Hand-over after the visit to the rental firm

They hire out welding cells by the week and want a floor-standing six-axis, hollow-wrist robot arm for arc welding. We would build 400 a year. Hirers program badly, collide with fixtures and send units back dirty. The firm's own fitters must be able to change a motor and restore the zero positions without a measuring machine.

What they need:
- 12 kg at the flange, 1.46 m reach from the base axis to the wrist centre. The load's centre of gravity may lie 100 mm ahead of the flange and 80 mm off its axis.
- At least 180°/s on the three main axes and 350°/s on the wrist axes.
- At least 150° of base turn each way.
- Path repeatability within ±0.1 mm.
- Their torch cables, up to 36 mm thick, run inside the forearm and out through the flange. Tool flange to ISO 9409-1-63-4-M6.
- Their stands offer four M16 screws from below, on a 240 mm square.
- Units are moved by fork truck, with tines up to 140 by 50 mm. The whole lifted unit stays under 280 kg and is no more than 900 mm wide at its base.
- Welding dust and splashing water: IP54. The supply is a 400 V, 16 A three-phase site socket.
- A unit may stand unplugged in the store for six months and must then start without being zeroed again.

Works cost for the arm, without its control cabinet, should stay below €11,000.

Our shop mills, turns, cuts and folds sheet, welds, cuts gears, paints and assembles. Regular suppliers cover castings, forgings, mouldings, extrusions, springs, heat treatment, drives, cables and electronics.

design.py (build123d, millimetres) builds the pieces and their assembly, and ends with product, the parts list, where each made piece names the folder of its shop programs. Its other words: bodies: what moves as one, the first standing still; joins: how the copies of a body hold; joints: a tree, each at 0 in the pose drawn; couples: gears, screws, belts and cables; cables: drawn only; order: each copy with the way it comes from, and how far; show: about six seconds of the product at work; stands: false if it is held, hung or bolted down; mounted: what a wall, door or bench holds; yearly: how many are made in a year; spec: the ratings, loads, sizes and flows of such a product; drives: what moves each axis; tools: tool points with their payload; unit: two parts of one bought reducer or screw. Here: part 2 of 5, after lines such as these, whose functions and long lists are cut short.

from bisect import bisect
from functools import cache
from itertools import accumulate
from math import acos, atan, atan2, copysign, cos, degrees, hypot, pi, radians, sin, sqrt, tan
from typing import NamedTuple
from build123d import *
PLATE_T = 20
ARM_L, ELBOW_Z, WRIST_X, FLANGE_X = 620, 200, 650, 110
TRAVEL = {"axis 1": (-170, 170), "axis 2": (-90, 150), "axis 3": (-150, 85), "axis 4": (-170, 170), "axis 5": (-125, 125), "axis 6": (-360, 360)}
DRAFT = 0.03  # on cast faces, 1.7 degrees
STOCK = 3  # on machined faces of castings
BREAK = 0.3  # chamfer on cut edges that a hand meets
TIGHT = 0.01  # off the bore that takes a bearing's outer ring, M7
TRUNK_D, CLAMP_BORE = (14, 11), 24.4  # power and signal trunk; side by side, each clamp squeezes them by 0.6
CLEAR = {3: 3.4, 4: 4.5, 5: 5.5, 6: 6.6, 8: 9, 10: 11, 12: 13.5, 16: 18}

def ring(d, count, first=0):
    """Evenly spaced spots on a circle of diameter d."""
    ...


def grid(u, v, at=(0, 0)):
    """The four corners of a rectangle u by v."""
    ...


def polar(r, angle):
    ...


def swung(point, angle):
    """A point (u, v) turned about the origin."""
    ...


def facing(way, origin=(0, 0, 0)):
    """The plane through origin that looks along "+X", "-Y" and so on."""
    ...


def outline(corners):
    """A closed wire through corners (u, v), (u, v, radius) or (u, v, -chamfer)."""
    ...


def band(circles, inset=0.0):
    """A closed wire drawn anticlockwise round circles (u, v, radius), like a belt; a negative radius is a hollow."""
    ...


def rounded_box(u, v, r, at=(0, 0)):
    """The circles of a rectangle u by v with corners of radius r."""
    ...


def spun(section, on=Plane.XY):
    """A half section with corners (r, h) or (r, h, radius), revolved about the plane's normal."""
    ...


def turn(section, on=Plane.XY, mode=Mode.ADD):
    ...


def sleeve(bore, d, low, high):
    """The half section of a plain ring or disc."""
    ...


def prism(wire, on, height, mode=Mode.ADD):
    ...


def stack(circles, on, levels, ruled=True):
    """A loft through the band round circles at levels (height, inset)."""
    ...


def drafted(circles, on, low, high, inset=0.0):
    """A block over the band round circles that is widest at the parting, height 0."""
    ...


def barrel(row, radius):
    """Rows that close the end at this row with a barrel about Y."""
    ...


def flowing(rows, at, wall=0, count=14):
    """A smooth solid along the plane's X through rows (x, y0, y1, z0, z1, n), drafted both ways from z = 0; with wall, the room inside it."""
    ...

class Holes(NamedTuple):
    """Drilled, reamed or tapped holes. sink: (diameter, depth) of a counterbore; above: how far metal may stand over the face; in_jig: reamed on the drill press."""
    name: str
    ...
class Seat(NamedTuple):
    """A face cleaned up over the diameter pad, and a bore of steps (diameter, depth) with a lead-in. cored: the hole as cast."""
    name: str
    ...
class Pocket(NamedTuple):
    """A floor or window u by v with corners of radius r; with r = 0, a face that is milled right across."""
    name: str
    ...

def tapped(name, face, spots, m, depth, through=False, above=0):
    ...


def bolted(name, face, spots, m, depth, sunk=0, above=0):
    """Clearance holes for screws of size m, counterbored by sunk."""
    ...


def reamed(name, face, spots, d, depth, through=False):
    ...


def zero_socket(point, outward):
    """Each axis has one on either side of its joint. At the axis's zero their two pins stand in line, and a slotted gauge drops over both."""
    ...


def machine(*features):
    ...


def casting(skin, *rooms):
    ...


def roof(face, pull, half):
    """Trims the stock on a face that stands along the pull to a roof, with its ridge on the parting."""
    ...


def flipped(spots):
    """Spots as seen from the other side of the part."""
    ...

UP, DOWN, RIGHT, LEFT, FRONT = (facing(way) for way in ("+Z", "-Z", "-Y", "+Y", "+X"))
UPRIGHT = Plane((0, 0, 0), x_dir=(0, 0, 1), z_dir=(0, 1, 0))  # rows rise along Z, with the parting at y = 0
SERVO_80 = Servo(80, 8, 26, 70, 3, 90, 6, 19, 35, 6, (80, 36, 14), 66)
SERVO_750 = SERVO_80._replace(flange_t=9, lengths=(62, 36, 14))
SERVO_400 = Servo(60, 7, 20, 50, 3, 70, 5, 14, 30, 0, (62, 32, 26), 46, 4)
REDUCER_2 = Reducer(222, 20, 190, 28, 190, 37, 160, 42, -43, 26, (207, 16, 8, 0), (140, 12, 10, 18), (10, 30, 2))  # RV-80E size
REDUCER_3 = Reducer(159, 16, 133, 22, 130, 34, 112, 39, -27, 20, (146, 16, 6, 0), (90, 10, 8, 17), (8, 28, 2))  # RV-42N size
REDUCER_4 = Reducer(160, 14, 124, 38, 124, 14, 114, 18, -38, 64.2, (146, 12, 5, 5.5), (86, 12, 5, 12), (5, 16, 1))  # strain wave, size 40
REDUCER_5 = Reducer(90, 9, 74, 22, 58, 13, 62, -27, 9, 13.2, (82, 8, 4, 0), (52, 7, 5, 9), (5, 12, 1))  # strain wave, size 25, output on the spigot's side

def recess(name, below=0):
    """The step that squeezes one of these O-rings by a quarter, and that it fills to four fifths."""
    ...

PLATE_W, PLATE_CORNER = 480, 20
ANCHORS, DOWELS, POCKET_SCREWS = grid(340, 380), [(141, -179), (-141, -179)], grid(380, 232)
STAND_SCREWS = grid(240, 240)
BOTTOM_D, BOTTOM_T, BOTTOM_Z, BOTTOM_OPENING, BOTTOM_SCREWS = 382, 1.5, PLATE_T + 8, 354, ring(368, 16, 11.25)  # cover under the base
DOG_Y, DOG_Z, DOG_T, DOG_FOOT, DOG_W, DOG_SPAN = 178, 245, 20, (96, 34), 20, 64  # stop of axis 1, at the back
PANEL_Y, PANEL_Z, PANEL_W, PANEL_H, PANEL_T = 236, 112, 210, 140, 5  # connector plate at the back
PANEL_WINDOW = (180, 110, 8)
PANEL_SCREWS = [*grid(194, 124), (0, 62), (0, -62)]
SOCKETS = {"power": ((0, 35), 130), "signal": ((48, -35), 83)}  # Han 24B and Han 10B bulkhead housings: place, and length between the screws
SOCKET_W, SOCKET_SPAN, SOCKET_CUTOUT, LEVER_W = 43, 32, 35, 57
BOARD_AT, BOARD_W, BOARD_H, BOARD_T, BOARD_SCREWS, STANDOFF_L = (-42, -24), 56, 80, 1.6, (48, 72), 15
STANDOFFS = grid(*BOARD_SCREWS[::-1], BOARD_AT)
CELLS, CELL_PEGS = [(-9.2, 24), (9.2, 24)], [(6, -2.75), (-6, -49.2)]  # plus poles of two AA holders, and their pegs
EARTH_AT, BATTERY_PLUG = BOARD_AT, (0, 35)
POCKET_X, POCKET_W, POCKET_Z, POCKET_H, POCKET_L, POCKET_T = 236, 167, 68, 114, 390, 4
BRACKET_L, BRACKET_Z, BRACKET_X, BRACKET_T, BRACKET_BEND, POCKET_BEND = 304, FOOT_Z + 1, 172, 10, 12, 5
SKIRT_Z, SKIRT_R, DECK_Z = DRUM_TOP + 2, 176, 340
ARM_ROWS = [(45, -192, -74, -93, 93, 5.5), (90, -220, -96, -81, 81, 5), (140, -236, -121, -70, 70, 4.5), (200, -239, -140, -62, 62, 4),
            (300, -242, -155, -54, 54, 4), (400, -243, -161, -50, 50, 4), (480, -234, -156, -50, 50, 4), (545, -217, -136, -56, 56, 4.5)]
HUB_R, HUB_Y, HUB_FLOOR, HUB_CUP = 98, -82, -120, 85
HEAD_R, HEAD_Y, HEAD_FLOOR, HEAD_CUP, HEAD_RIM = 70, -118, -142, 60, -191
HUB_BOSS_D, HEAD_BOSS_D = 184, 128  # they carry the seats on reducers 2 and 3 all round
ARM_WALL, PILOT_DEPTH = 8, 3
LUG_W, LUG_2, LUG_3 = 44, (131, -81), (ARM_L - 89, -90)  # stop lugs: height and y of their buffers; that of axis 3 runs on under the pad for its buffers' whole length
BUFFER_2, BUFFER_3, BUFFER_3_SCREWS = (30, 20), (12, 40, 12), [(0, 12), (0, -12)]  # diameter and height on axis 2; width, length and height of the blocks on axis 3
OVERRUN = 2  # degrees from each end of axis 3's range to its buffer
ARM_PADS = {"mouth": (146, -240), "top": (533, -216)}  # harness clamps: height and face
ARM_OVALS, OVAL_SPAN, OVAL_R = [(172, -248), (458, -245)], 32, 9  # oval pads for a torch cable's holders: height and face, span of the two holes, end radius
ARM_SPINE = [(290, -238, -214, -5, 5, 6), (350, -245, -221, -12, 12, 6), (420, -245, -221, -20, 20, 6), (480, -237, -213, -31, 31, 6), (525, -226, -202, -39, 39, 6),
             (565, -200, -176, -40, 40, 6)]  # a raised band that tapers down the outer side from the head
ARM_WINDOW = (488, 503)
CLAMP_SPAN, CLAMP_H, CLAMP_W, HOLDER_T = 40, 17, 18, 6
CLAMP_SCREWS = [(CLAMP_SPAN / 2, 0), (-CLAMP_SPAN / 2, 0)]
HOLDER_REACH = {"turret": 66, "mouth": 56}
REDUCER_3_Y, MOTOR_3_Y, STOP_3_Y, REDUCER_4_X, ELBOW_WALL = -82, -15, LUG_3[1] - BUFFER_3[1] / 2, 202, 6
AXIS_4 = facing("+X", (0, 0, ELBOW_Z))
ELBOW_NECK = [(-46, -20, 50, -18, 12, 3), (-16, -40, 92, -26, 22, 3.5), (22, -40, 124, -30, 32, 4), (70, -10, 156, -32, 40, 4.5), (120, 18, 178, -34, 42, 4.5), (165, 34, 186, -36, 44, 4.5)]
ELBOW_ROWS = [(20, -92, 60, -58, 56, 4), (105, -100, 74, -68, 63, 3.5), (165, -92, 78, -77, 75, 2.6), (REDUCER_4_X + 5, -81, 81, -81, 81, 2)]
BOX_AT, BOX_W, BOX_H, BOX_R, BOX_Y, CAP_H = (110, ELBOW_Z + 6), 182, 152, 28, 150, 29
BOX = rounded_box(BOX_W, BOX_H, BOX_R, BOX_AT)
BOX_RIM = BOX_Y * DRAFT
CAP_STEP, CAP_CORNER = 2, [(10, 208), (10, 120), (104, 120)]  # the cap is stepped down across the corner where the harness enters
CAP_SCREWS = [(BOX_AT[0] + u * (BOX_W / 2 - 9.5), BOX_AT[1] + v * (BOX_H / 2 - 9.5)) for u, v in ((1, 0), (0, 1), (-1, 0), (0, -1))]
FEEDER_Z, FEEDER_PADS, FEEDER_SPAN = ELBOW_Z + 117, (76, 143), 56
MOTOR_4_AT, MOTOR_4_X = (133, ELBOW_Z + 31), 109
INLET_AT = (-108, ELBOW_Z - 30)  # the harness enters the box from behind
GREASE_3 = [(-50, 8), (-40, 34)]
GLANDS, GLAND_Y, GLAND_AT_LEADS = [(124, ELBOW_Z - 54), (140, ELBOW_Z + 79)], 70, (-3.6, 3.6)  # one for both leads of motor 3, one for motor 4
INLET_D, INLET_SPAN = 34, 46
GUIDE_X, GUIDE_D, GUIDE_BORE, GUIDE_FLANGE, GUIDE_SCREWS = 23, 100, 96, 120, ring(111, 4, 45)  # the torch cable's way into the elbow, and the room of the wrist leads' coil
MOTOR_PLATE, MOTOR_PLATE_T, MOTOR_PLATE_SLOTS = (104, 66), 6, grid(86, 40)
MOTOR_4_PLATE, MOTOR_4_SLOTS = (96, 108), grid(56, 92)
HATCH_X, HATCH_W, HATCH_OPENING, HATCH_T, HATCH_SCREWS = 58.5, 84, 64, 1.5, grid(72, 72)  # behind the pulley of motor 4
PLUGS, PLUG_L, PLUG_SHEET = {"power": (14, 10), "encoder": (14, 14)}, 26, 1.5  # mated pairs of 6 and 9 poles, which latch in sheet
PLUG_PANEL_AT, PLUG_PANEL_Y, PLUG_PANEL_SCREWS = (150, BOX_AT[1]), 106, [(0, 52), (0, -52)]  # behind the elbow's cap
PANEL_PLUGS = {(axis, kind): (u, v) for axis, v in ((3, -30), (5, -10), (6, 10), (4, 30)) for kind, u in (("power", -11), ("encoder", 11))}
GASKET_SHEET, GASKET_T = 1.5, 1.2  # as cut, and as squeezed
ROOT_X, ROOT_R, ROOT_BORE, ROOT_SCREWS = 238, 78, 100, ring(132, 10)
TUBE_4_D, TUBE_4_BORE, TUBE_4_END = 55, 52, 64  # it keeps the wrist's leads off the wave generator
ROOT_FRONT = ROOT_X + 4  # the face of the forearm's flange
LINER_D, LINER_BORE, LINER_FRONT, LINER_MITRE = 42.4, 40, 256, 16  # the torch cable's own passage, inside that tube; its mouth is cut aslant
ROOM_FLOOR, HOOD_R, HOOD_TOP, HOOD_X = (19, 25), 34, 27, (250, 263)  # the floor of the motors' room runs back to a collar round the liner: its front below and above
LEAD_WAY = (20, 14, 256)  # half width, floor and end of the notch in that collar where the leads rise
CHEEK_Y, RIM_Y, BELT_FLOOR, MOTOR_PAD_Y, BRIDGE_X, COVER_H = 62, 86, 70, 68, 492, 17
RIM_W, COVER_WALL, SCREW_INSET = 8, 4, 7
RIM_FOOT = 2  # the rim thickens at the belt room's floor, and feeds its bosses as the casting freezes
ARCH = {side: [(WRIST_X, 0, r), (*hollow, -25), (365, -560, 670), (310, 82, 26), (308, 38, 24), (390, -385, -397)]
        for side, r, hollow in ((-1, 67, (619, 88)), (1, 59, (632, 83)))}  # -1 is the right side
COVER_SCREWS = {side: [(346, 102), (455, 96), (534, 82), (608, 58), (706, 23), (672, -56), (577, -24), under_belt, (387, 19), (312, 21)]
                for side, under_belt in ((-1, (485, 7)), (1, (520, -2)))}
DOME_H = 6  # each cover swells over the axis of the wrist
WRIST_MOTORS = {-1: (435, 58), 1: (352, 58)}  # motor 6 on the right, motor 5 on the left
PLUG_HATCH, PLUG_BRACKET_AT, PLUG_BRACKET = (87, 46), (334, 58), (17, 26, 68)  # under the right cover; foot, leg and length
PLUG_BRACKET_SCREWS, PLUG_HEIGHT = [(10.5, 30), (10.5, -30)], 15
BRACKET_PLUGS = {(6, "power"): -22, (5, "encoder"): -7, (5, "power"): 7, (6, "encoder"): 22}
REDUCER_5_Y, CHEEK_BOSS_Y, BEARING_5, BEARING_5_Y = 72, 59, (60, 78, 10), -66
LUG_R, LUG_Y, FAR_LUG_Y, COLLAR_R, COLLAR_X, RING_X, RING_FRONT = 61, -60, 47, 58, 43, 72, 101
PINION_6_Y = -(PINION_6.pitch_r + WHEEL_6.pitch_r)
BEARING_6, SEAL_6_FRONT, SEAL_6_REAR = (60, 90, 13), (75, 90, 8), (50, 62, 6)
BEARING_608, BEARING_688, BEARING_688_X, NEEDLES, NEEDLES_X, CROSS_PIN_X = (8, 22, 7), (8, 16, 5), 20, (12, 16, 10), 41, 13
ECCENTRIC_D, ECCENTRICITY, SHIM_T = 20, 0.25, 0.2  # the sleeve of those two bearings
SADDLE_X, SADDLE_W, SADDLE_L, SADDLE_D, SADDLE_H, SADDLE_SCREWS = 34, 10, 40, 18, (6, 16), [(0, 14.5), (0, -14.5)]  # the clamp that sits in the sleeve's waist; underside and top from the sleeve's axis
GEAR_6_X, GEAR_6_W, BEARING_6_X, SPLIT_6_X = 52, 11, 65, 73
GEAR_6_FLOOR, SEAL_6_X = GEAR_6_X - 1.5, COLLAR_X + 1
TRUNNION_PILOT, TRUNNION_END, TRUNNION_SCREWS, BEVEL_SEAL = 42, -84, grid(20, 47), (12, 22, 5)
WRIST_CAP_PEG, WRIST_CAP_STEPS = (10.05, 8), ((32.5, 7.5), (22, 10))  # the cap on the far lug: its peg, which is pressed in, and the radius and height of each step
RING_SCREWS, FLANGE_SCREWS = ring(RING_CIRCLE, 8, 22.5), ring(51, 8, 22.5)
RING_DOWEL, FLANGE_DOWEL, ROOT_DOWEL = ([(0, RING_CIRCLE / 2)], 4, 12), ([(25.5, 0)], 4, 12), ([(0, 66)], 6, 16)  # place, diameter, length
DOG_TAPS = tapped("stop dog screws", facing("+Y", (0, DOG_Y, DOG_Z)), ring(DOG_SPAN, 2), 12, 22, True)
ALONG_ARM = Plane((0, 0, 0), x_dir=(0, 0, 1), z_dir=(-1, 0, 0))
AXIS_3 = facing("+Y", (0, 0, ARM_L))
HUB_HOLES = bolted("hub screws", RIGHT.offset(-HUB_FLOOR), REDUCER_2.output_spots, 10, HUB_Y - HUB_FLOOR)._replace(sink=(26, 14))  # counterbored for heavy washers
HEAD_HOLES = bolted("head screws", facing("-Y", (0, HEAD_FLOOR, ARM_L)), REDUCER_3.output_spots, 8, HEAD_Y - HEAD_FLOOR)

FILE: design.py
ARM_PAD = {name: facing("-Y", (0, y, z)) for name, (z, y) in ARM_PADS.items()}
OVAL_FACES = [facing("-Y", (0, y, z)) for z, y in ARM_OVALS]
SHOULDER_BUFFER_TAP = tapped("shoulder buffer", facing("-X", (-LUG_W / 2, LUG_2[1], LUG_2[0])), [(0, 0)], 8, 13)
BUFFER_TAPS = {end: tapped("buffer screws", Plane((sign * LUG_W / 2, LUG_3[1], LUG_3[0]), x_dir=(0, 0, 1), z_dir=(sign, 0, 0)), BUFFER_3_SCREWS, 4, 11) for end, sign in (("Front", 1), ("Rear", -1))}
BUFFER_HOLES = [SHOULDER_BUFFER_TAP, *BUFFER_TAPS.values()]
ARM_EARTH = tapped("earth screw", HUB_HOLES.face, [polar(55, 60)], 4, 7)
ARM_ZEROS = [zero_socket((-HUB_R, -108, 0), (-1, 0, 0)), zero_socket((-HEAD_R, -136, ARM_L), (-1, 0, 0))]
ARM_CUTS = [
    Seat("seat on reducer 2", LEFT.offset(HUB_Y), 230, ((REDUCER_2.output_d, PILOT_DEPTH), recess("Carrier 2", PILOT_DEPTH)), above=STOCK + 1),
    Seat("seat on reducer 3", AXIS_3.offset(HEAD_Y), 162, ((REDUCER_3.output_d, PILOT_DEPTH), recess("Carrier 3", PILOT_DEPTH)), above=STOCK + 1),
    REDUCER_2.dowel_slots(LEFT.offset(HUB_Y - PILOT_DEPTH)),
    REDUCER_3.dowel_slots(AXIS_3.offset(HEAD_Y - PILOT_DEPTH)),
    Seat("floor of the hub", HUB_HOLES.face, 2 * HUB_CUP - 2, cored=90),
    HUB_HOLES,
    ARM_EARTH,
    Seat("rim of the head", facing("-Y", (0, HEAD_RIM, ARM_L)), 2 * HEAD_R + 8, cored=2 * HEAD_CUP - 4, above=28),
    Seat("floor of the head", HEAD_HOLES.face, 2 * HEAD_CUP - 6, cored=62),
    HEAD_HOLES,
    *(Pocket("pad of a clamp", face, 72, 30, 8, above=14) for face in ARM_PAD.values()),
    *(tapped("clamp screws", face, CLAMP_SCREWS, 6, 13) for face in ARM_PAD.values()),
    *(Pocket("oval pad", face, OVAL_SPAN + 2 * OVAL_R + 8, 2 * OVAL_R + 8, 8) for face in OVAL_FACES),
    *(tapped("holes of the oval pad", face, ring(OVAL_SPAN, 2), 5, 8) for face in OVAL_FACES),
]


@cache
def arm_skin():
    rows = barrel((-HUB_R, -170, -66, -HUB_R, HUB_R, 6), HUB_R) + ARM_ROWS + barrel((ARM_L + HEAD_R, -202, -104, -HEAD_R, HEAD_R, 6), -HEAD_R)[::-1]
    with BuildPart() as skin:
        add(flowing(rows, ALONG_ARM, count=44))
        add(flowing(ARM_SPINE, ALONG_ARM))
        turn(sleeve(0, HUB_BOSS_D, HUB_FLOOR, HUB_Y + STOCK), LEFT)
        turn(sleeve(0, HEAD_BOSS_D, HEAD_FLOOR, HEAD_Y + STOCK), AXIS_3)
        roof(LEFT.offset(HUB_Y), (1, 0, 0), 114)
        roof(AXIS_3.offset(HEAD_Y), (1, 0, 0), 80)
        (z, y), root, high = LUG_2, -135, BUFFER_2[0]
        add(drafted(rounded_box(high, y + high / 2 - root, 4, (z, (y + high / 2 + root) / 2)), ALONG_ARM, -LUG_W / 2, LUG_W / 2))
        top, tip, root = LUG_3[0] + BUFFER_3[0] / 2 + 0.7, LUG_3[1] + BUFFER_3[1] / 2 + 1, -150  # the lug of axis 3 thickens toward the arm
        add(drafted([(top - 2, tip - 2, 2), (top - 12, tip - 2, 2), (top - 24, root + 2, 2), (top - 2, root + 2, 2)], ALONG_ARM, -LUG_W / 2, LUG_W / 2))
        for z, y in ARM_PADS.values():
            add(drafted(rounded_box(20, 24, 3, (z, y + 12 - STOCK)), ALONG_ARM, -28, 28))
        for face in OVAL_FACES:
            waist = (0, 0, OVAL_R + DRAFT * OVAL_SPAN / 2)
            prism(band([(OVAL_SPAN / 2, 0, OVAL_R), waist, (-OVAL_SPAN / 2, 0, OVAL_R), waist]), face.offset(-16), 16 + STOCK)
            roof(face, (1, 0, 0), OVAL_SPAN)
    return skin.part


@cache
def arm_rooms():
    rows = [(98, *ARM_ROWS[1][1:2], -100, *ARM_ROWS[1][3:]), *ARM_ROWS[2:-1], (539, -219, -138, -55, 55, 4.5)]
    with BuildPart() as room:
        add(flowing(rows, ALONG_ARM, ARM_WALL, 16))
        for z, y in ARM_PADS.values():  # metal behind the clamps' screws
            add(drafted(rounded_box(22, 30, 4, (z, y + 2)), ALONG_ARM, -70, 70), mode=Mode.SUBTRACT)
        turn([(0, -278), (HUB_CUP + 2, -272), (HUB_CUP, HUB_FLOOR - STOCK), (50, HUB_FLOOR - STOCK), (46, HUB_Y - 16, 6), (0, HUB_Y - 16)], LEFT)
        add(stack([(0, 24, 70), (0, 90, 42)], RIGHT, [(160, 2), (268, 0), (270, 12)]))
        add(stack([(0, z, 18) for z in ARM_WINDOW], RIGHT, [(200, 1), (268, 0), (270, 8)]))
    cup = spun([(0, -244), (HEAD_CUP + 2, -240), (HEAD_CUP, HEAD_FLOOR - STOCK), (34, HEAD_FLOOR - STOCK), (32, HEAD_Y - 16, 5), (0, HEAD_Y - 16)], AXIS_3)
    return [room.part, cup]


def make_lower_arm():
    with BuildPart() as arm:
        casting(arm_skin(), *arm_rooms())
        machine(*ARM_CUTS, *BUFFER_HOLES, *ARM_ZEROS)
    return arm.part


# ---------------------------------------------------------------- elbow housing and its cap
ALONG_ELBOW = Plane((0, 0, ELBOW_Z), x_dir=(1, 0, 0), z_dir=(0, 1, 0))
REDUCER_3_FACE, MOTOR_3_FACE = RIGHT.offset(-REDUCER_3_Y), LEFT.offset(MOTOR_3_Y)
REDUCER_4_FACE = AXIS_4.offset(REDUCER_4_X)
MOTOR_4_PAD = facing("+X", (MOTOR_4_X - MOTOR_PLATE_T, *MOTOR_4_AT))
BOX_FACE = RIGHT.offset(BOX_Y)
FEEDER_HOLES = tapped("wire feeder screws", UP.offset(FEEDER_Z), [(x, y * FEEDER_SPAN / 2) for x in FEEDER_PADS for y in (-1, 1)], 6, 12)
GREASE_3_HOLES = [Holes("grease plug 3", facing("+X", (x, y, z)), [(0, 0)], 8, x - 64 + z / 3, "tap", True, (16, 0), 14, 1) for x, (y, z) in zip((77, 86), GREASE_3)]
GLAND_HOLES = Holes("glands", LEFT.offset(GLAND_Y), flipped(GLANDS), 25, 13, "tap", False, (40, 0), STOCK, 1.5)  # the small plugs pass them
INLET_FACE = facing("-X", (GUIDE_X + 1.5, *INLET_AT))
INLET_TAPS = tapped("harness gland screws", INLET_FACE, ring(INLET_SPAN, 2), 4, 9, True)
GUIDE_FACE, HATCH_FACE = facing("-X", (GUIDE_X, 0, ELBOW_Z)), facing("-X", (HATCH_X, *MOTOR_4_AT))
PLATE_4_TAPS = tapped("motor plate screws", MOTOR_4_PAD, MOTOR_4_SLOTS, 5, 11, True)
PLUG_PANEL_TAPS, ELBOW_EARTH, LEAD_CLIP_TAP = (Holes(name, RIGHT.offset(y), spots, 4, 9, "tap", False, (20, 0), STOCK) for name, y, spots in (
    ("plug panel screws", PLUG_PANEL_Y, [(PLUG_PANEL_AT[0], PLUG_PANEL_AT[1] + v) for _, v in PLUG_PANEL_SCREWS]),
    ("earth screw", PLUG_PANEL_Y - 16, [(84, BOX_AT[1] - 52)]), ("lead clip", PLUG_PANEL_Y - 28, [(84, BOX_AT[1] + 52)])))
TONGUE_TAPS = [PLUG_PANEL_TAPS, ELBOW_EARTH, LEAD_CLIP_TAP]
ELBOW_ZEROS = [zero_socket((-80, -58, 0), (-1, 0, 0)), zero_socket((190, 0, ELBOW_Z + 85.5), (0, 0, 1))]
ELBOW_CUTS = [
    Seat("seat of reducer 3", REDUCER_3_FACE, 164, ((REDUCER_3.spigot_d, REDUCER_3.spigot_l + 3),), REDUCER_3.spigot_d - 6, 30),
    tapped("case screws 3", REDUCER_3_FACE, REDUCER_3.case_spots, 6, 16),
    Pocket("rim of the box", BOX_FACE.shift_origin((BOX_AT[0], -BOX_Y, BOX_AT[1])), BOX_W, BOX_H),
    tapped("cap screws", BOX_FACE, CAP_SCREWS, 4, 10),
    Seat("seat of motor 3", MOTOR_3_FACE, 108, (recess("Motor 3"), (SERVO_80.pilot, 14)), SERVO_80.pilot - 6),
    tapped("motor 3 screws", MOTOR_3_FACE, SERVO_80.spots, 6, 14),
    Seat("seat of reducer 4", REDUCER_4_FACE, 170, ((REDUCER_4.spigot_d, REDUCER_4.spigot_l + 2),), REDUCER_4.spigot_d - 6),
    tapped("case screws 4", REDUCER_4_FACE, REDUCER_4.case_spots, 5, 13),
    Pocket("pad of motor 4", MOTOR_4_PAD.shift_origin(MOTOR_4_PAD.from_local_coords((7, 0))), MOTOR_4_PLATE[0] + 22, MOTOR_4_PLATE[1] + 32, 10, above=7),
    Pocket("window of motor 4", MOTOR_4_PAD, 64, 56, 24, 14, 0),
    *GREASE_3_HOLES,
    Pocket("wire feeder pads", UP.offset(FEEDER_Z).shift_origin((sum(FEEDER_PADS) / 2, 0, FEEDER_Z)), 130, 90),
    FEEDER_HOLES,
    Pocket("pad of the harness gland", INLET_FACE, INLET_SPAN + 16, INLET_D + 12, 10, above=5),
    Holes("way of the harness", INLET_FACE, [(0, 0)], INLET_D, 12, through=True, above=1),
    INLET_TAPS,
    Seat("seat of the rear guide", GUIDE_FACE, GUIDE_FLANGE + 8, ((GUIDE_D, TUBE_4_END + 2 - GUIDE_X),), GUIDE_D - 6),
    tapped("rear guide screws", GUIDE_FACE, GUIDE_SCREWS, 4, 8),
    Pocket("pad of the belt hatch", HATCH_FACE, HATCH_W + 4, HATCH_W + 4, 8, above=5),
    Pocket("belt hatch", HATCH_FACE, HATCH_OPENING, HATCH_OPENING, 12, 10, 5),
    tapped("belt hatch screws", HATCH_FACE, HATCH_SCREWS, 4, 9, True),
]


def belt_case(x, width, r, *ends):
    """The case of belt 4, or the room in it, between two ends (y, underside, top) measured from axis 4."""
    return Solid.make_loft([RIGHT.offset(-y) * band(rounded_box(width - 2 * DRAFT * y, top - low, r, (x, ELBOW_Z + (top + low) / 2))) for y, low, top in ends], True)


PAD_R, PAD_DRAFT, PAD_CORNER = 92, 2, 4


def stop_pad():
    """The raised pad on the elbow's hub. Each of its ends lies flat on the whole of a buffer, OVERRUN past the range of axis 3."""
    off = LUG_W / 2 + BUFFER_3[2] + PAD_CORNER - PAD_DRAFT * LUG_3[1] / STOP_3_Y
    depths = (68, ARM_L - LUG_3[0] + BUFFER_3[0] / 2 - 1)
    front, rear = ([(*swung((sign * off, -depth), end + sign * OVERRUN), PAD_CORNER) for depth in depths] for sign, end in zip((1, -1), TRAVEL["axis 3"][::-1]))
    return [*front, (0, 0, PAD_R), *rear[::-1], (0, 0, -72)]


@cache
def elbow_skin():
    with BuildPart() as skin:
        add(flowing(ELBOW_ROWS, ALONG_ELBOW))
        turn([(0, ELBOW_ROWS[0][0]), (GUIDE_FLANGE / 2 + 2, ELBOW_ROWS[0][0]), (GUIDE_FLANGE / 2 + 2, GUIDE_X + 13, 3), (GUIDE_D / 2, GUIDE_X + 24), (0, GUIDE_X + 24)], AXIS_4)  # boss of the rear guide
        roof(REDUCER_4_FACE, (0, 1, 0), 88)
        roof(facing("-X", (ELBOW_ROWS[0][0] + 4.5, 0, ELBOW_Z)), (0, 1, 0), 110)
        turn([(0, REDUCER_3_Y - STOCK), (79.5, REDUCER_3_Y - STOCK), (80.8, 0), (79, 19, 16), (0, 21)], LEFT)
        add(flowing(ELBOW_NECK, UPRIGHT))
        add(drafted(BOX, RIGHT, 0, BOX_Y + STOCK))
        add(belt_case(MOTOR_4_X - 27.5, 60, 8, (0, -52, 93), (MOTOR_4_AT[0] + 54, -25, 87)))
        add(Solid.make_loft([RIGHT.offset(y) * band(rounded_box(18 - y / 30, 150 - low, 4, (33, (150 + low) / 2))) for y, low in ((0, 50), (30, 66), (104, 140))], True))  # gusset under the box
        add(stack(stop_pad(), RIGHT, [(0, 0), (-STOP_3_Y, PAD_DRAFT)]))
        add(drafted(rounded_box(24, 18, 4, (78, GREASE_3[1][1] - 1)), RIGHT, 0, 10 - GREASE_3[1][0]))  # boss of the upper grease plug
        for x in FEEDER_PADS:
            add(drafted(rounded_box(48, 44, 5, (x, FEEDER_Z + STOCK - 22)), RIGHT, -40, 40))
        for x, z in GLANDS:
            add(drafted([(x, z, 19.5), (x, (z + ELBOW_Z) / 2, 19.5)], RIGHT, -GLAND_Y - STOCK, 0))
    return skin.part


@cache
def elbow_rooms():
    seat, pilot, front = REDUCER_3.spigot_d / 2 - 3, SERVO_80.pilot / 2 - 3, REDUCER_4.spigot_d / 2 - 3
    chamber = spun([(0, -140), (seat - 2, -140), (seat, REDUCER_3_Y - STOCK), (seat, -58), (70, -54), (70, -25, 8), (56, -25), (53, -33), (38, -33), (pilot, -27), (pilot, MOTOR_3_Y + STOCK),
                    (62, MOTOR_3_Y + STOCK, 6), (64, 50), (63, 80), (0, 80)], LEFT)
    with BuildPart() as bowl:  # the same core rounds off the boss under the motor
        turn([(58, -52), (81, -52), (81.6, 0), (81, 22), (58, 22)], LEFT)
        turn([(0, -70), (117, -70), (111, -14, 70), (66, 22), (0, 22)], facing("+Y", (25, 0, 22)), Mode.SUBTRACT)
        add(chamber)
    with BuildPart() as room:
        add(flowing([(29, *ELBOW_ROWS[0][1:]), *ELBOW_ROWS[1:3], (176, -89, 79, -78, 76, 2.4)], ALONG_ELBOW, ELBOW_WALL + 1, 10))
        add(flowing(ELBOW_NECK[2:], UPRIGHT, ELBOW_WALL + 1, 10))
        add(drafted(rounded_box(BOX_W - 22, BOX_H - 22, BOX_R - 10, BOX_AT), RIGHT, 20, BOX_Y + 40, -3))
        add(belt_case(MOTOR_4_X - 28, 38, 4, (10, -45, 85), (MOTOR_4_AT[0] + 47, -19, 81)))
        for x, z in GLANDS:  # channels for the leads of motors 3 and 4
            prism(band([(x, z, 12), (x, z + copysign(20, ELBOW_Z - z), 12)]), RIGHT.offset(16 - GLAND_Y), GLAND_Y + 20)
            turn([(0, GLAND_Y - 18), (10, GLAND_Y - 18), (9, GLAND_Y + 20), (0, GLAND_Y + 20)], facing("+Y", (x, 0, z)))
        for taps in TONGUE_TAPS:
            for x, z in taps.spots:
                prism(band([(x, z, 7), (x, z + copysign(14, z - BOX_AT[1]), 7)]), taps.face.offset(-14), 14 + STOCK, Mode.SUBTRACT)
        turn(sleeve(0, 164, -60, 60), LEFT, Mode.SUBTRACT)
        turn(sleeve(0, 158, 174, 215), AXIS_4, Mode.SUBTRACT)
        with Locations(AXIS_4), Locations(*ring(REDUCER_4.spigot_d + 3, 3, 30)):  # lugs behind the shaft guard
            turn(sleeve(0, 14, REDUCER_4_X - REDUCER_4.spigot_l - 8, 176), mode=Mode.SUBTRACT)
        with Locations(RIGHT), Locations(*CAP_SCREWS):
            turn([(0, BOX_Y - 26), (7, BOX_Y - 18), (7, BOX_Y + STOCK), (0, BOX_Y + STOCK)], mode=Mode.SUBTRACT)
        turn([(0, -18), (GUIDE_D / 2 - 3, -14), (GUIDE_D / 2 - 3, 70), (front, 150), (front, REDUCER_4_X + 40), (0, REDUCER_4_X + 44)], AXIS_4)
    return [room.part, bowl.part]


def make_elbow_housing():
    with BuildPart() as elbow:
        casting(elbow_skin(), *elbow_rooms())
        machine(*ELBOW_CUTS, PLATE_4_TAPS, GLAND_HOLES, *TONGUE_TAPS, *ELBOW_ZEROS)
    return elbow.part


def dome(r, top):
    """The half section of a shallow dome."""
    return [(0, top - DOME_H - 4), (r, top - DOME_H - 4), (r, top - DOME_H - 3), (0.46 * r, top, 2.4 * r), (0, top)]


def lid(circles, inset, height, screws, boss, crown, domed=None):
    """A cast cover over the band round circles: its rim at z = 0 with stock under it, a boss for each screw, and a dome over the circle domed."""
    with BuildPart() as skin:
        add(stack(circles, UP, [(-2, inset), *((height * h, inset + i) for h, i in crown)], False))
        if domed:
            turn(dome(domed[2] - 7, height + DOME_H), facing("+Z", (*domed[:2], 0)))
    with BuildPart() as room:
        add(stack(circles, UP, [(-20, inset + RIM_W - 1), (-2, inset + RIM_W - 2), (height - COVER_WALL - 5, inset + RIM_W), (height - COVER_WALL, inset + RIM_W + 5)]))
        if domed:
            turn(dome(domed[2] - 12, height + DOME_H - COVER_WALL - 0.5), facing("+Z", (*domed[:2], 0)))
        with Locations(*screws):
            turn([(0, -21), (boss + 0.8, -21), (boss, -2), (boss + 1, height), (0, height)], mode=Mode.SUBTRACT)
    return skin.part, room.part


CAP_HOLES = Holes("cap screws", UP.offset(CAP_H), CAP_SCREWS, CLEAR[4], CAP_H, through=True, sink=(12, CAP_H - 8))
CAP_CUTS = [Pocket("rim", facing("-Z", (*BOX_AT, 0)), BOX_W, BOX_H, above=2), CAP_HOLES]


@cache
def cap_shapes():
    skin, room = lid(BOX, BOX_RIM, CAP_H, CAP_SCREWS, 9, [(0.35, 0.8), (0.7, 2.6), (0.92, 5.5), (1, 9)])
    step = Solid.extrude(UP.offset(CAP_H - CAP_STEP) * Face(outline(CAP_CORNER)), (-1, -1, 10))
    return skin - step, room - Pos(3, 3, -COVER_WALL) * step


def make_elbow_cap():
    with BuildPart() as cap:
        casting(*cap_shapes())
        machine(*CAP_CUTS)
    return cap.part


# ---------------------------------------------------------------- forearm fork and its covers
def cover_screws(side):
    """The screws of a side cover, set in from its edge."""
    line = band(ARCH[side], SCREW_INSET)
    return [(round(p.X), round(p.Y)) for p in (line.distance_to_with_closest_points(Vertex(*spot, 0))[1] for spot in COVER_SCREWS[side])]


def cheek(side, y, at=(0, 0)):
    """The plane at y from the middle that looks out of that cheek."""
    return facing("+Y" if side > 0 else "-Y", (at[0], side * y, at[1]))


def seen(side, spots):
    return flipped(spots) if side > 0 else spots


ROOT_FACE = facing("-X", (ROOT_X, 0, 0))
REDUCER_5_FACE = cheek(1, REDUCER_5_Y, (WRIST_X, 0))
ACCESS_HOLES = Holes("ways for the driver", FRONT.offset(BRIDGE_X), [spot for spot in REDUCER_4.output_spots if spot[1] > 20], 10, 20, through=True, above=1)
PLUG_PAD = cheek(-1, MOTOR_PAD_Y, PLUG_BRACKET_AT)
PLUG_BRACKET_TAPS = tapped("plug bracket screws", PLUG_PAD, PLUG_BRACKET_SCREWS, 4, 12, True)
FOREARM_EARTH = Holes("earth screw", PLUG_PAD, [(-20, 29)], 4, 12, "tap", True, (14, 0), 2)
FORK_ZERO = zero_socket((WRIST_X, -CHEEK_Y - 5, -ARCH[-1][0][2]), (0, 0, -1))
FORK_DOWEL = reamed("root dowel", ROOT_FACE, flipped(ROOT_DOWEL[0]), ROOT_DOWEL[1], ROOT_DOWEL[2] / 2 + 0.5)
PIVOT_SEATS = [  # both are bored in one set-up, from the right
    Seat("seat of reducer 5", REDUCER_5_FACE, 93, ((REDUCER_5.spigot_d, 15),), REDUCER_5.spigot_d - 6, RIM_Y - REDUCER_5_Y),
    Seat("seat of the support bearing", cheek(-1, BEARING_5[2] + 1 - BEARING_5_Y, (WRIST_X, 0)), 96, ((BEARING_5[1] - TIGHT, BEARING_5[2] + 1), (REDUCER_5.spigot_d + 1, 17)), REDUCER_5.spigot_d - 6)]
FORK_CUTS = [
    Seat("root", ROOT_FACE, 2 * ROOT_R + 8, cored=ROOT_BORE - 4),
    Seat("seats of the flange and the liner", ROOT_FACE, 0, ((ROOT_BORE, ROOT_FRONT + GASKET_T - ROOT_X), (LINER_D + 0.4, HOOD_X[1] - ROOT_X)), LINER_BORE - 4, 0),
    tapped("root screws", ROOT_FACE, ROOT_SCREWS, 6, 13),
    FORK_DOWEL,
    *(cut for side in (-1, 1) for cut in (
        Pocket("rim", cheek(side, RIM_Y, (500, 22)), 450, 190),
        Pocket("motor pad", cheek(side, MOTOR_PAD_Y, WRIST_MOTORS[side]), MOTOR_PLATE[0] + 6, MOTOR_PLATE[1] + 2, 9, above=RIM_Y - MOTOR_PAD_Y),
        Pocket("motor window", cheek(side, MOTOR_PAD_Y, WRIST_MOTORS[side]), 72, 63, 6, 14, 0),
        tapped("motor plate screws", cheek(side, MOTOR_PAD_Y, WRIST_MOTORS[side]), MOTOR_PLATE_SLOTS, 5, 12, True),
        tapped("cover screws", cheek(side, RIM_Y), seen(side, cover_screws(side)), 4, 11))),
    tapped("case screws 5", REDUCER_5_FACE, REDUCER_5.case_spots, 4, 8.5),
    Pocket("pad of the plug bracket", PLUG_PAD.shift_origin(PLUG_PAD.from_local_coords((8, 0))), 30, PLUG_BRACKET[2] + 2, 5, above=RIM_Y - MOTOR_PAD_Y),
    Pocket("hatch of the wrist's leads", PLUG_PAD.shift_origin(PLUG_PAD.from_local_coords((6.5, 0))), *PLUG_HATCH, 6, 14, 2),
    PLUG_BRACKET_TAPS,
    FOREARM_EARTH,
]


@cache
def fork_body():
    """The fork before the gap between its cheeks is taken out."""
    with BuildPart() as skin:
        turn([(0, ROOT_X - 5), (ROOT_R, ROOT_X - 5), (ROOT_R - 1, 258, 6), (61, 274, 24), (56, 392), (0, 392)], FRONT)
        roof(ROOT_FACE, (0, 1, 0), ROOT_R + 1)
        prism(outline([(264, -82), (420, -82), (420, 22), (385, 22), (297, -44), (262, -66)]), RIGHT.offset(-100), 200, Mode.SUBTRACT)
        for side, arch in ARCH.items():
            add(drafted(arch, RIGHT, *sorted((0, -side * (RIM_Y + STOCK))), -RIM_Y * DRAFT))
    return skin.part

@cache
def fork_skin():
    with BuildPart() as skin:
        add(fork_body())
        for side, arch in ARCH.items():  # the belt's room in each cheek
            with BuildPart(mode=Mode.PRIVATE) as hollow:
                add(stack(arch, RIGHT, [(-side * BELT_FLOOR, RIM_W + 0.6 + RIM_FOOT), (-side * (BELT_FLOOR + RIM_FOOT), RIM_W + 0.6), (-side * (RIM_Y + 5), RIM_W - 0.2)]))
                with Locations(cheek(side, 0)), Locations(*seen(side, cover_screws(side))):
                    turn([(0, BELT_FLOOR - 1), (6.4, BELT_FLOOR - 1), (5.6, RIM_Y + 6), (0, RIM_Y + 6)], mode=Mode.SUBTRACT)
                boss = (REDUCER_5_Y if side > 0 else BEARING_5[2] + 1 - BEARING_5_Y) + 2
                turn([(0, BELT_FLOOR - 1), (46, BELT_FLOOR - 1), (45, boss), (0, boss)], cheek(side, 0, (WRIST_X, 0)), Mode.SUBTRACT)
            add(hollow.part, mode=Mode.SUBTRACT)
    return skin.part


@cache
def fork_rooms():
    with BuildPart() as gap:
        add(stack(rounded_box(300, 2 * CHEEK_Y, 14, (BRIDGE_X + 150, 0)), UP, [(-100, 0), (130, 0)]))
        turn([(0, CHEEK_BOSS_Y), (48, CHEEK_BOSS_Y), (52, CHEEK_Y + 1), (0, CHEEK_Y + 1)], cheek(1, 0, (WRIST_X, 0)), Mode.SUBTRACT)
        turn(sleeve(0, REDUCER_5.spigot_d - 6, -RIM_Y - 14, RIM_Y + 14), cheek(1, 0, (WRIST_X, 0)))
    (low, high), (half, sill, end), back = ROOM_FLOOR, LEAD_WAY, ROOT_FRONT + GASKET_T - STOCK
    with BuildPart() as hood:  # it shuts the motors' room and the wrist's leads off from the torch cable's open channel
        turn(sleeve(0, 2 * HOOD_R, back, HOOD_X[1]), FRONT)
        prism(outline([(back, -HOOD_R - 1), (HOOD_X[0], -HOOD_R - 1), (HOOD_X[0], -8), (HOOD_X[1], sill - 6), (HOOD_X[1], HOOD_TOP), (back, HOOD_TOP)]), RIGHT.offset(-60), 120, Mode.INTERSECT)
        prism(outline([(back, low), (310, low), (310, high), (back, high)]), RIGHT.offset(-60), 120)
        prism(band(rounded_box(2 * half, 40, 3, (0, sill + 20))), FRONT.offset(back), end - back, Mode.SUBTRACT)
        turn(sleeve(0, LINER_BORE - 4, back, HOOD_X[1]), FRONT, Mode.SUBTRACT)
    with BuildPart() as room:
        turn([(0, ROOT_X - 40), (ROOT_BORE / 2 - 2, ROOT_X - 36), (ROOT_BORE / 2 - 2, BRIDGE_X + 4), (0, BRIDGE_X + 4)], FRONT)
        prism(outline([(308, low), (BRIDGE_X + 9, low), (BRIDGE_X + 9, 60), (308, 60)]), RIGHT.offset(-60), 120, Mode.SUBTRACT)
        add(hood.part, mode=Mode.SUBTRACT)
        prism(band([(476, 33, 8), (476, 86, 8), (365, -560, 663.4), (306, 87, 14), (304, 39, 14)]), RIGHT.offset(-56), 112)  # the motors' room
    return [gap.part, room.part - gap.part]


def make_forearm_fork():
    with BuildPart() as fork:
        casting(fork_skin(), *fork_rooms())
        machine(*FORK_CUTS, *PIVOT_SEATS, ACCESS_HOLES, FORK_ZERO)
    return fork.part


def cover_circles(side):
    return ARCH[side] if side < 0 else [(u, -v, r) for u, v, r in ARCH[side][::-1]]


@cache
def cover_shapes(side):
    return lid(cover_circles(side), 0, COVER_H, seen(side, cover_screws(side)), 5.8, [(0.35, 0.6), (0.68, 2.4), (0.9, 6), (1, 11)], ARCH[side][0])


def cover_cuts(side):
    return [Pocket("rim", facing("-Z", (500, -side * 22, 0)), 450, 190, above=2), bolted("cover screws", UP.offset(COVER_H), seen(side, cover_screws(side)), 4, COVER_H, COVER_H - 6)]


def side_cover(side):
    with BuildPart() as cover:
        casting(*cover_shapes(side))
        machine(*cover_cuts(side))
    return cover.part


def make_right_cover():
    return side_cover(-1)


def make_left_cover():
    return side_cover(1)


# ---------------------------------------------------------------- wrist body
LUG_FACE, RING_FACE = RIGHT.offset(-LUG_Y), FRONT.offset(RING_X)
BOSS_5_Y, OUTPUT_5_FACE = 36, LEFT.offset(REDUCER_5_Y + REDUCER_5.output_h)
SADDLE_POCKET = Pocket("pocket of the sleeve's clamp", facing("-Y", (SADDLE_X, LUG_Y, ECCENTRICITY)), SADDLE_W, SADDLE_L + 8, 4, PINION_6_Y - LUG_Y - SADDLE_H[0] + 0.5, 0)
SADDLE_TAPS = tapped("screws of the sleeve's clamp", SADDLE_POCKET.face.offset(-SADDLE_POCKET.depth), SADDLE_SCREWS, 4, 10)
SLEEVE_SEAT = Seat("seat of the pinion's sleeve", facing("+X", (GEAR_6_FLOOR, PINION_6_Y, ECCENTRICITY)), ECCENTRIC_D + 0.5, ((ECCENTRIC_D, GEAR_6_FLOOR - BEARING_688_X + 0.1), (13, 40)),
                   above=RING_X - GEAR_6_FLOOR, lead=0)
WRIST_GREASE = [Holes("grease plug", Plane(point, z_dir=outward), [(0, 0)], 8, 10, "tap", above=1, fine=1)
                for point, outward in (((GEAR_6_X + 6, 0, -COLLAR_R), (0, 0, -1)), ((polar(LUG_R, 202.5)[0], PINION_6_Y - 2, polar(LUG_R, 202.5)[1]), (polar(1, 202.5)[0], 0, polar(1, 202.5)[1])))]
GREASE_6_WAYS = [Holes("grease way", plug.face, plug.spots, 5, depth, through=True) for plug, depth in zip(WRIST_GREASE, (18, 44))]
WRIST_CAP_HOLE = reamed("hole for the cap", OUTPUT_5_FACE, [(0, 0)], round(WRIST_CAP_PEG[0]), 10, True)
WRIST_ZERO = zero_socket((0, LUG_Y + 10, -LUG_R), (0, 0, -1))
WRIST_CUTS = [
    Seat("seats of bearing 6 and its seal", RING_FACE, 2 * COLLAR_R + 10, ((BEARING_6[1], RING_X - BEARING_6_X), (84, RING_X - GEAR_6_FLOOR), (SEAL_6_REAR[1], RING_X - SEAL_6_X), (SEAL_6_REAR[0] + 4, 36)), 46, lead=0.5),
    SLEEVE_SEAT,
    reamed("ring dowel", RING_FACE, *RING_DOWEL[:2], RING_DOWEL[2] / 2 + 0.5),
    tapped("ring screws", RING_FACE, RING_SCREWS, 4, 9),
    Seat("room of the bevel gears", LUG_FACE, 2 * LUG_R + 8, ((TRUNNION_PILOT, 3.3), (36, 33))),
    tapped("trunnion screws", LUG_FACE, TRUNNION_SCREWS, 4, 10),
    SADDLE_POCKET,
    SADDLE_TAPS,
    Holes("ways for the driver", LUG_FACE, REDUCER_5.output_spots, 6, 40, through=True),  # to the screws of reducer 5; the trunnion closes them
    Seat("seat on reducer 5", LEFT.offset(FAR_LUG_Y), 84, ((REDUCER_5.output_d, 2),)),
    Holes("output screws 5", OUTPUT_5_FACE, REDUCER_5.output_spots, CLEAR[5], 13, through=True),
    REDUCER_5.dowel_holes(OUTPUT_5_FACE)._replace(depth=13, through=True),
    Pocket("face under the screws of reducer 5", facing("-X", (33, BOSS_5_Y - 11, 0)), 22, 92, 10.5, above=68),
]


@cache
def wrist_skin():
    with BuildPart() as skin:
        turn([(0, COLLAR_X - 4), (COLLAR_R - 4, COLLAR_X), (COLLAR_R, COLLAR_X + 5), (COLLAR_R, RING_X + 5), (0, RING_X + 5)], FRONT)
        turn([(0, LUG_Y - 5), (LUG_R, LUG_Y - 5), (LUG_R, -36, 5), (33, -32, 6), (25, -22.5, 6), (0, -21)], LEFT)
        turn(sleeve(0, ECCENTRIC_D + 10, 12, COLLAR_X + 2), facing("+X", (0, PINION_6_Y, 0)))  # boss round the pinion's sleeve
        for face in (RING_FACE, LUG_FACE):
            roof(face, (0, 0, 1), LUG_R + 1)
        turn([(0, BOSS_5_Y - 4), (34, BOSS_5_Y - 2, 2), (36, 38, 1.5), (41, 39, 1.5), (41, FAR_LUG_Y + 5), (0, FAR_LUG_Y + 5)], LEFT)
        roof(LEFT.offset(FAR_LUG_Y), (0, 0, 1), 41.5)
        add(drafted([(12, 38, 3), (47, 35, 3), (56, 36, 3), (56, 44, 3), (12, 43, 3)], UP, -24, 24))
    return skin.part


@cache
def wrist_rooms():
    return [spun([(0, 14), (23, 16), (23, RING_X + 28), (0, RING_X + 30)], FRONT)]


def make_wrist_body():
    with BuildPart() as wrist:
        casting(wrist_skin(), *wrist_rooms())
        machine(*WRIST_CUTS, *WRIST_GREASE, *GREASE_6_WAYS, WRIST_CAP_HOLE, WRIST_ZERO)
    return wrist.part


# ================================================================ sheet and plate
PLATE_HOLES = [tapped("anchor screws", UP.offset(PLATE_T), ANCHORS + STAND_SCREWS, 16, PLATE_T, True), Holes("dowels", UP.offset(PLATE_T), DOWELS, 12, PLATE_T, "ream", True)]


def plate_blank():
    with BuildSketch() as blank:
        add(Face(outline([(*c, -PLATE_CORNER) for c in grid(PLATE_W, PLATE_W)])))
    return blank.sketch


def make_base_plate():
    with BuildPart() as plate:
        extrude(plate_blank(), PLATE_T)
        chamfer(plate.edges().filter_by(Plane.XY), BREAK)
        machine(*PLATE_HOLES)
    return plate.part


POCKET_SLANT, POCKET_SEAM, NOTCH_FROM, NOTCH_TO, NOTCH_DEPTH = 40, 135, 58, 131, 14
POCKET_TOP = [(0, BRACKET_L / 2), (POCKET_SLANT, POCKET_L / 2), (NOTCH_FROM, POCKET_L / 2), (NOTCH_FROM + 3, POCKET_L / 2 - NOTCH_DEPTH, 4), (NOTCH_TO - 3, POCKET_L / 2 - NOTCH_DEPTH, 4),
              (NOTCH_TO, POCKET_L / 2)]  # one end of the top, from its free edge to the web


def cut_edges(sheet, t):
    """The edges that the laser leaves along both faces of a sheet t thick."""
    def across(edge):
        return abs(edge.length - t) < 0.001
    return [edge for edge in sheet.faces().filter_by(lambda face: any(map(across, face.edges()))).edges() if not across(edge)]


def in_seam(edge):
    return all(abs(end.X - POCKET_SEAM) < 0.001 for end in edge.vertices())


def make_pocket_channel():
    t, inner, outer = POCKET_T, POCKET_BEND, POCKET_BEND + POCKET_T
    scrap = [*POCKET_TOP, (POCKET_TOP[-1][0], POCKET_L), (-1, POCKET_L), (-1, BRACKET_L / 2)]
    with BuildPart() as channel:
        prism(outline([(POCKET_SEAM, 0), (POCKET_W, 0, outer), (POCKET_W, POCKET_H, outer), (0, POCKET_H), (0, POCKET_H - t), (POCKET_W - t, POCKET_H - t, inner), (POCKET_W - t, t, inner), (POCKET_SEAM, t)]),
              RIGHT.offset(-POCKET_L / 2), POCKET_L)
        for side in (scrap, flipped(scrap)):
            prism(outline(side), UP.offset(POCKET_H - t - 1), t + 2, Mode.SUBTRACT)
        chamfer([edge for edge in cut_edges(channel.part, t) if not in_seam(edge)], BREAK)
    return channel.part


def pocket_floor_blank():
    half = [*POCKET_TOP[:2], (POCKET_SEAM, POCKET_L / 2)]
    return Face(outline(half + flipped(half[::-1])))


def make_pocket_floor():  # welded to the channel's short leg, because the brake can't fold so deep a U
    with BuildPart() as floor:
        extrude(pocket_floor_blank(), POCKET_T, dir=(0, 0, 1))
        chamfer([edge for edge in cut_edges(floor.part, POCKET_T) if not in_seam(edge)], BREAK)
    return floor.part


BRACKET_H, BRACKET_HOLLOW, BRACKET_CORNER = POCKET_Z + POCKET_H - BRACKET_Z, 209, 8
BRACKET_FOOT_L = 268


def bracket_foot(heel):
    """The bracket's foot from its toe to x = heel, hollowed for the drum."""
    with BuildSketch() as foot:
        add(Face(outline([(heel, BRACKET_L / 2), (POCKET_X - 24, BRACKET_L / 2), (BRACKET_X, BRACKET_FOOT_L / 2, BRACKET_CORNER), (BRACKET_X, -BRACKET_FOOT_L / 2, BRACKET_CORNER),
                          (POCKET_X - 24, -BRACKET_L / 2), (heel, -BRACKET_L / 2)])))
        Circle(BRACKET_HOLLOW, mode=Mode.SUBTRACT)
        with Locations(*[spot for spot in POCKET_SCREWS if spot[0] > 0]):
            Circle(CLEAR[12] / 2, mode=Mode.SUBTRACT)
    return foot.sketch


def make_pocket_bracket():  # folded first and only then hollowed, as the strip left at the drum is too narrow for the die
    t, heel = BRACKET_T, POCKET_X - BRACKET_T - BRACKET_BEND - 1
    with BuildPart() as bracket:
        prism(outline([(heel, 0), (POCKET_X, 0, BRACKET_BEND + t), (POCKET_X, BRACKET_H), (POCKET_X - t, BRACKET_H), (POCKET_X - t, t, BRACKET_BEND), (heel, t)]), RIGHT.offset(-BRACKET_L / 2), BRACKET_L)
        extrude(bracket_foot(heel), t)
        chamfer(cut_edges(bracket.part, t), BREAK)
    return bracket.part


DOG_HOLES = bolted("screws", UP.offset(DOG_T), DOG_TAPS.spots, 12, DOG_T)


def dog_blank():
    (length, height), top = DOG_FOOT, SKIRT_Z - 1 - DOG_Z
    half = [(length / 2, -height / 2, 5), (length / 2, height / 2, 5), (DOG_W / 2, height / 2, 6), (DOG_W / 2, top, 1)]
    return Face(outline(half + [(-u, v, r) for u, v, r in half[::-1]]))


def make_stop_dog():  # its finger takes a full-speed overrun of axis 1 by bending 30 degrees, and is then renewed
    with BuildPart() as dog:
        extrude(dog_blank(), DOG_T, dir=(0, 0, 1))
        machine(DOG_HOLES)
    return dog.part


PANEL_HOLES = [tapped("socket screws", UP.offset(PANEL_T), [spot for at, length in SOCKETS.values() for spot in grid(length, SOCKET_SPAN, at)], 4, PANEL_T, True),
               Holes("earth stud", UP.offset(PANEL_T), [EARTH_AT], 4, PANEL_T, "ream", True),
               Holes("standoffs", UP.offset(PANEL_T), STANDOFFS, 4.2, PANEL_T, "ream", True)]


def panel_blank():
    with BuildSketch() as blank:
        RectangleRounded(PANEL_W, PANEL_H, 6)
        for at, length in SOCKETS.values():
            with Locations(at):
                RectangleRounded(length - 20, SOCKET_CUTOUT, 3, mode=Mode.SUBTRACT)
        with Locations(*PANEL_SCREWS):
            Circle(CLEAR[5] / 2, mode=Mode.SUBTRACT)
    return blank.sketch


def make_connector_plate():
    with BuildPart() as plate:
        extrude(panel_blank(), PANEL_T)
        machine(*PANEL_HOLES)
    return plate.part


def bottom_blank(opening=0):
    with BuildSketch() as blank:
        Circle(BOTTOM_D / 2)
        if opening:
            Circle(opening / 2, mode=Mode.SUBTRACT)
        with Locations(*BOTTOM_SCREWS):
            Circle(CLEAR[4] / 2, mode=Mode.SUBTRACT)
    return blank.sketch


def make_bottom_cover():
    with BuildPart() as cover:
        extrude(bottom_blank(), BOTTOM_T)
    return cover.part


def make_battery_board():
    with BuildPart() as board:
        with BuildSketch():
            Rectangle(BOARD_W, BOARD_H)
            with Locations(*grid(*BOARD_SCREWS)):
                Circle(1.6, mode=Mode.SUBTRACT)
            with Locations(*CELLS), Locations(*CELL_PEGS):
                Circle(1.3, mode=Mode.SUBTRACT)
        extrude(amount=BOARD_T)
    return board.part


def holder_blank(name):
    with BuildSketch() as blank:
        with Locations((0, HOLDER_REACH[name] / 2)):
            RectangleRounded(CLAMP_SPAN + 18, HOLDER_REACH[name] + 20, 7)
        with Locations(*CLAMP_SCREWS):
            Circle(CLEAR[6] / 2, mode=Mode.SUBTRACT)
    return blank.sketch


def holder_holes(name):
    return tapped("clamp screws", UP.offset(HOLDER_T), [(u, HOLDER_REACH[name]) for u, _ in CLAMP_SCREWS], 6, HOLDER_T, True)


def holder(name):
    with BuildPart() as plate:
        extrude(holder_blank(name), HOLDER_T)
        machine(holder_holes(name))
    return plate.part


def make_turret_holder():
    return holder("turret")


def make_arm_holder():
    return holder("mouth")


CLAMP_L = CLAMP_SPAN + 16
CLAMP_HOLES = bolted("screws", DOWN.offset(CLAMP_H), CLAMP_SCREWS, 6, CLAMP_H, 5)


def clamp_outline():
    with BuildSketch(RIGHT) as saddle:
        Rectangle(CLAMP_L, CLAMP_H, align=(Align.CENTER, Align.MAX))
        Circle(CLAMP_BORE / 2, mode=Mode.SUBTRACT)
    return saddle.sketch


def make_clamp_half():
    with BuildPart() as half:
        extrude(clamp_outline(), CLAMP_W / 2, both=True)
        machine(CLAMP_HOLES)
    return half.part


MOTOR_PLATES = {SERVO_400: (MOTOR_PLATE, MOTOR_PLATE_SLOTS, 4), SERVO_750: (MOTOR_4_PLATE, MOTOR_4_SLOTS, 8)}  # size, slots, and the travel that tensions the belt


def motor_plate_holes(s):
    return tapped("motor screws", UP.offset(MOTOR_PLATE_T), s.spots, s.screw, MOTOR_PLATE_T, True)


def motor_plate_blank(s):
    size, slots, travel = MOTOR_PLATES[s]
    with BuildSketch() as blank:
        RectangleRounded(*size, 8)
        Circle(s.pilot / 2 + 0.15, mode=Mode.SUBTRACT)
        with Locations(*slots):
            SlotCenterToCenter(travel, CLEAR[5], mode=Mode.SUBTRACT)
    return blank.sketch


def slotted_plate(s):
    with BuildPart() as plate:
        extrude(motor_plate_blank(s), MOTOR_PLATE_T)
        machine(motor_plate_holes(s))
    return plate.part


def make_motor_plate():
    return slotted_plate(SERVO_400)


def make_motor_4_plate():
    return slotted_plate(SERVO_750)


def hatch_blank(opening=0):
    with BuildSketch() as blank:
        RectangleRounded(HATCH_W, HATCH_W, 6)
        if opening:
            RectangleRounded(opening, opening, 12, mode=Mode.SUBTRACT)
        with Locations(*HATCH_SCREWS):
            Circle(CLEAR[4] / 2, mode=Mode.SUBTRACT)
    return blank.sketch


def make_belt_hatch():
    with BuildPart() as cover:
        extrude(hatch_blank(), HATCH_T)
    return cover.part


def plug_panel_blank():
    with BuildSketch() as blank:
        RectangleRounded(48, 2 * PLUG_PANEL_SCREWS[0][1] + 12, 5)
        for (_, kind), spot in PANEL_PLUGS.items():
            with Locations(spot):
                Rectangle(*PLUGS[kind], mode=Mode.SUBTRACT)
        with Locations(*PLUG_PANEL_SCREWS):
            Circle(CLEAR[4] / 2, mode=Mode.SUBTRACT)
    return blank.sketch


def make_plug_panel():
    with BuildPart() as panel:
        extrude(plug_panel_blank(), PLUG_SHEET)
    return panel.part


def make_plug_bracket():
    (foot, leg, length), t = PLUG_BRACKET, PLUG_SHEET
    with BuildPart() as bracket:
        prism(outline([(0, 0, 2 * t), (foot, 0), (foot, t), (t, t, t), (t, leg), (0, leg)]), RIGHT.offset(-length / 2), length)
        for (_, kind), v in BRACKET_PLUGS.items():
            prism(outline(grid(*PLUGS[kind][::-1], (v, PLUG_HEIGHT))), FRONT, t, Mode.SUBTRACT)
        machine(bolted("screws", UP.offset(t), PLUG_BRACKET_SCREWS, 4, t))
    return bracket.part


def gasket_blank(circles, inset, screws):
    with BuildSketch() as blank:
        edge = Face(band(circles, inset + 0.3))
        add(edge)
        add(Face(band(circles, inset + RIM_W - 1)), mode=Mode.SUBTRACT)
        with Locations(*screws):
            Circle(5.6)
            Circle(CLEAR[4] / 2, mode=Mode.SUBTRACT)
        add(edge, mode=Mode.INTERSECT)
    return blank.sketch


def connector_gasket_blank():
    with BuildSketch() as blank:
        RectangleRounded(PANEL_W, PANEL_H, 6)
        RectangleRounded(*PANEL_WINDOW, mode=Mode.SUBTRACT)
        with Locations(*PANEL_SCREWS):
            Circle(CLEAR[5] / 2, mode=Mode.SUBTRACT)
    return blank.sketch


def hood_gasket_blank():
    (low, high), (half, sill, _) = ROOM_FLOOR, LEAD_WAY
    with BuildSketch() as blank:
        Circle(HOOD_R)
        with Locations((0, (low + high) / 2)):
            Rectangle(ROOT_BORE, high - low)
        with Locations((0, high)):
            Rectangle(ROOT_BORE, ROOT_BORE, align=(Align.CENTER, Align.MAX), mode=Mode.INTERSECT)
        Circle(ROOT_BORE / 2 - 0.1, mode=Mode.INTERSECT)
        Circle(LINER_D / 2, mode=Mode.SUBTRACT)
        add(Face(outline(grid(2 * half, 40, (0, sill + 20)))), mode=Mode.SUBTRACT)
    return blank.sketch
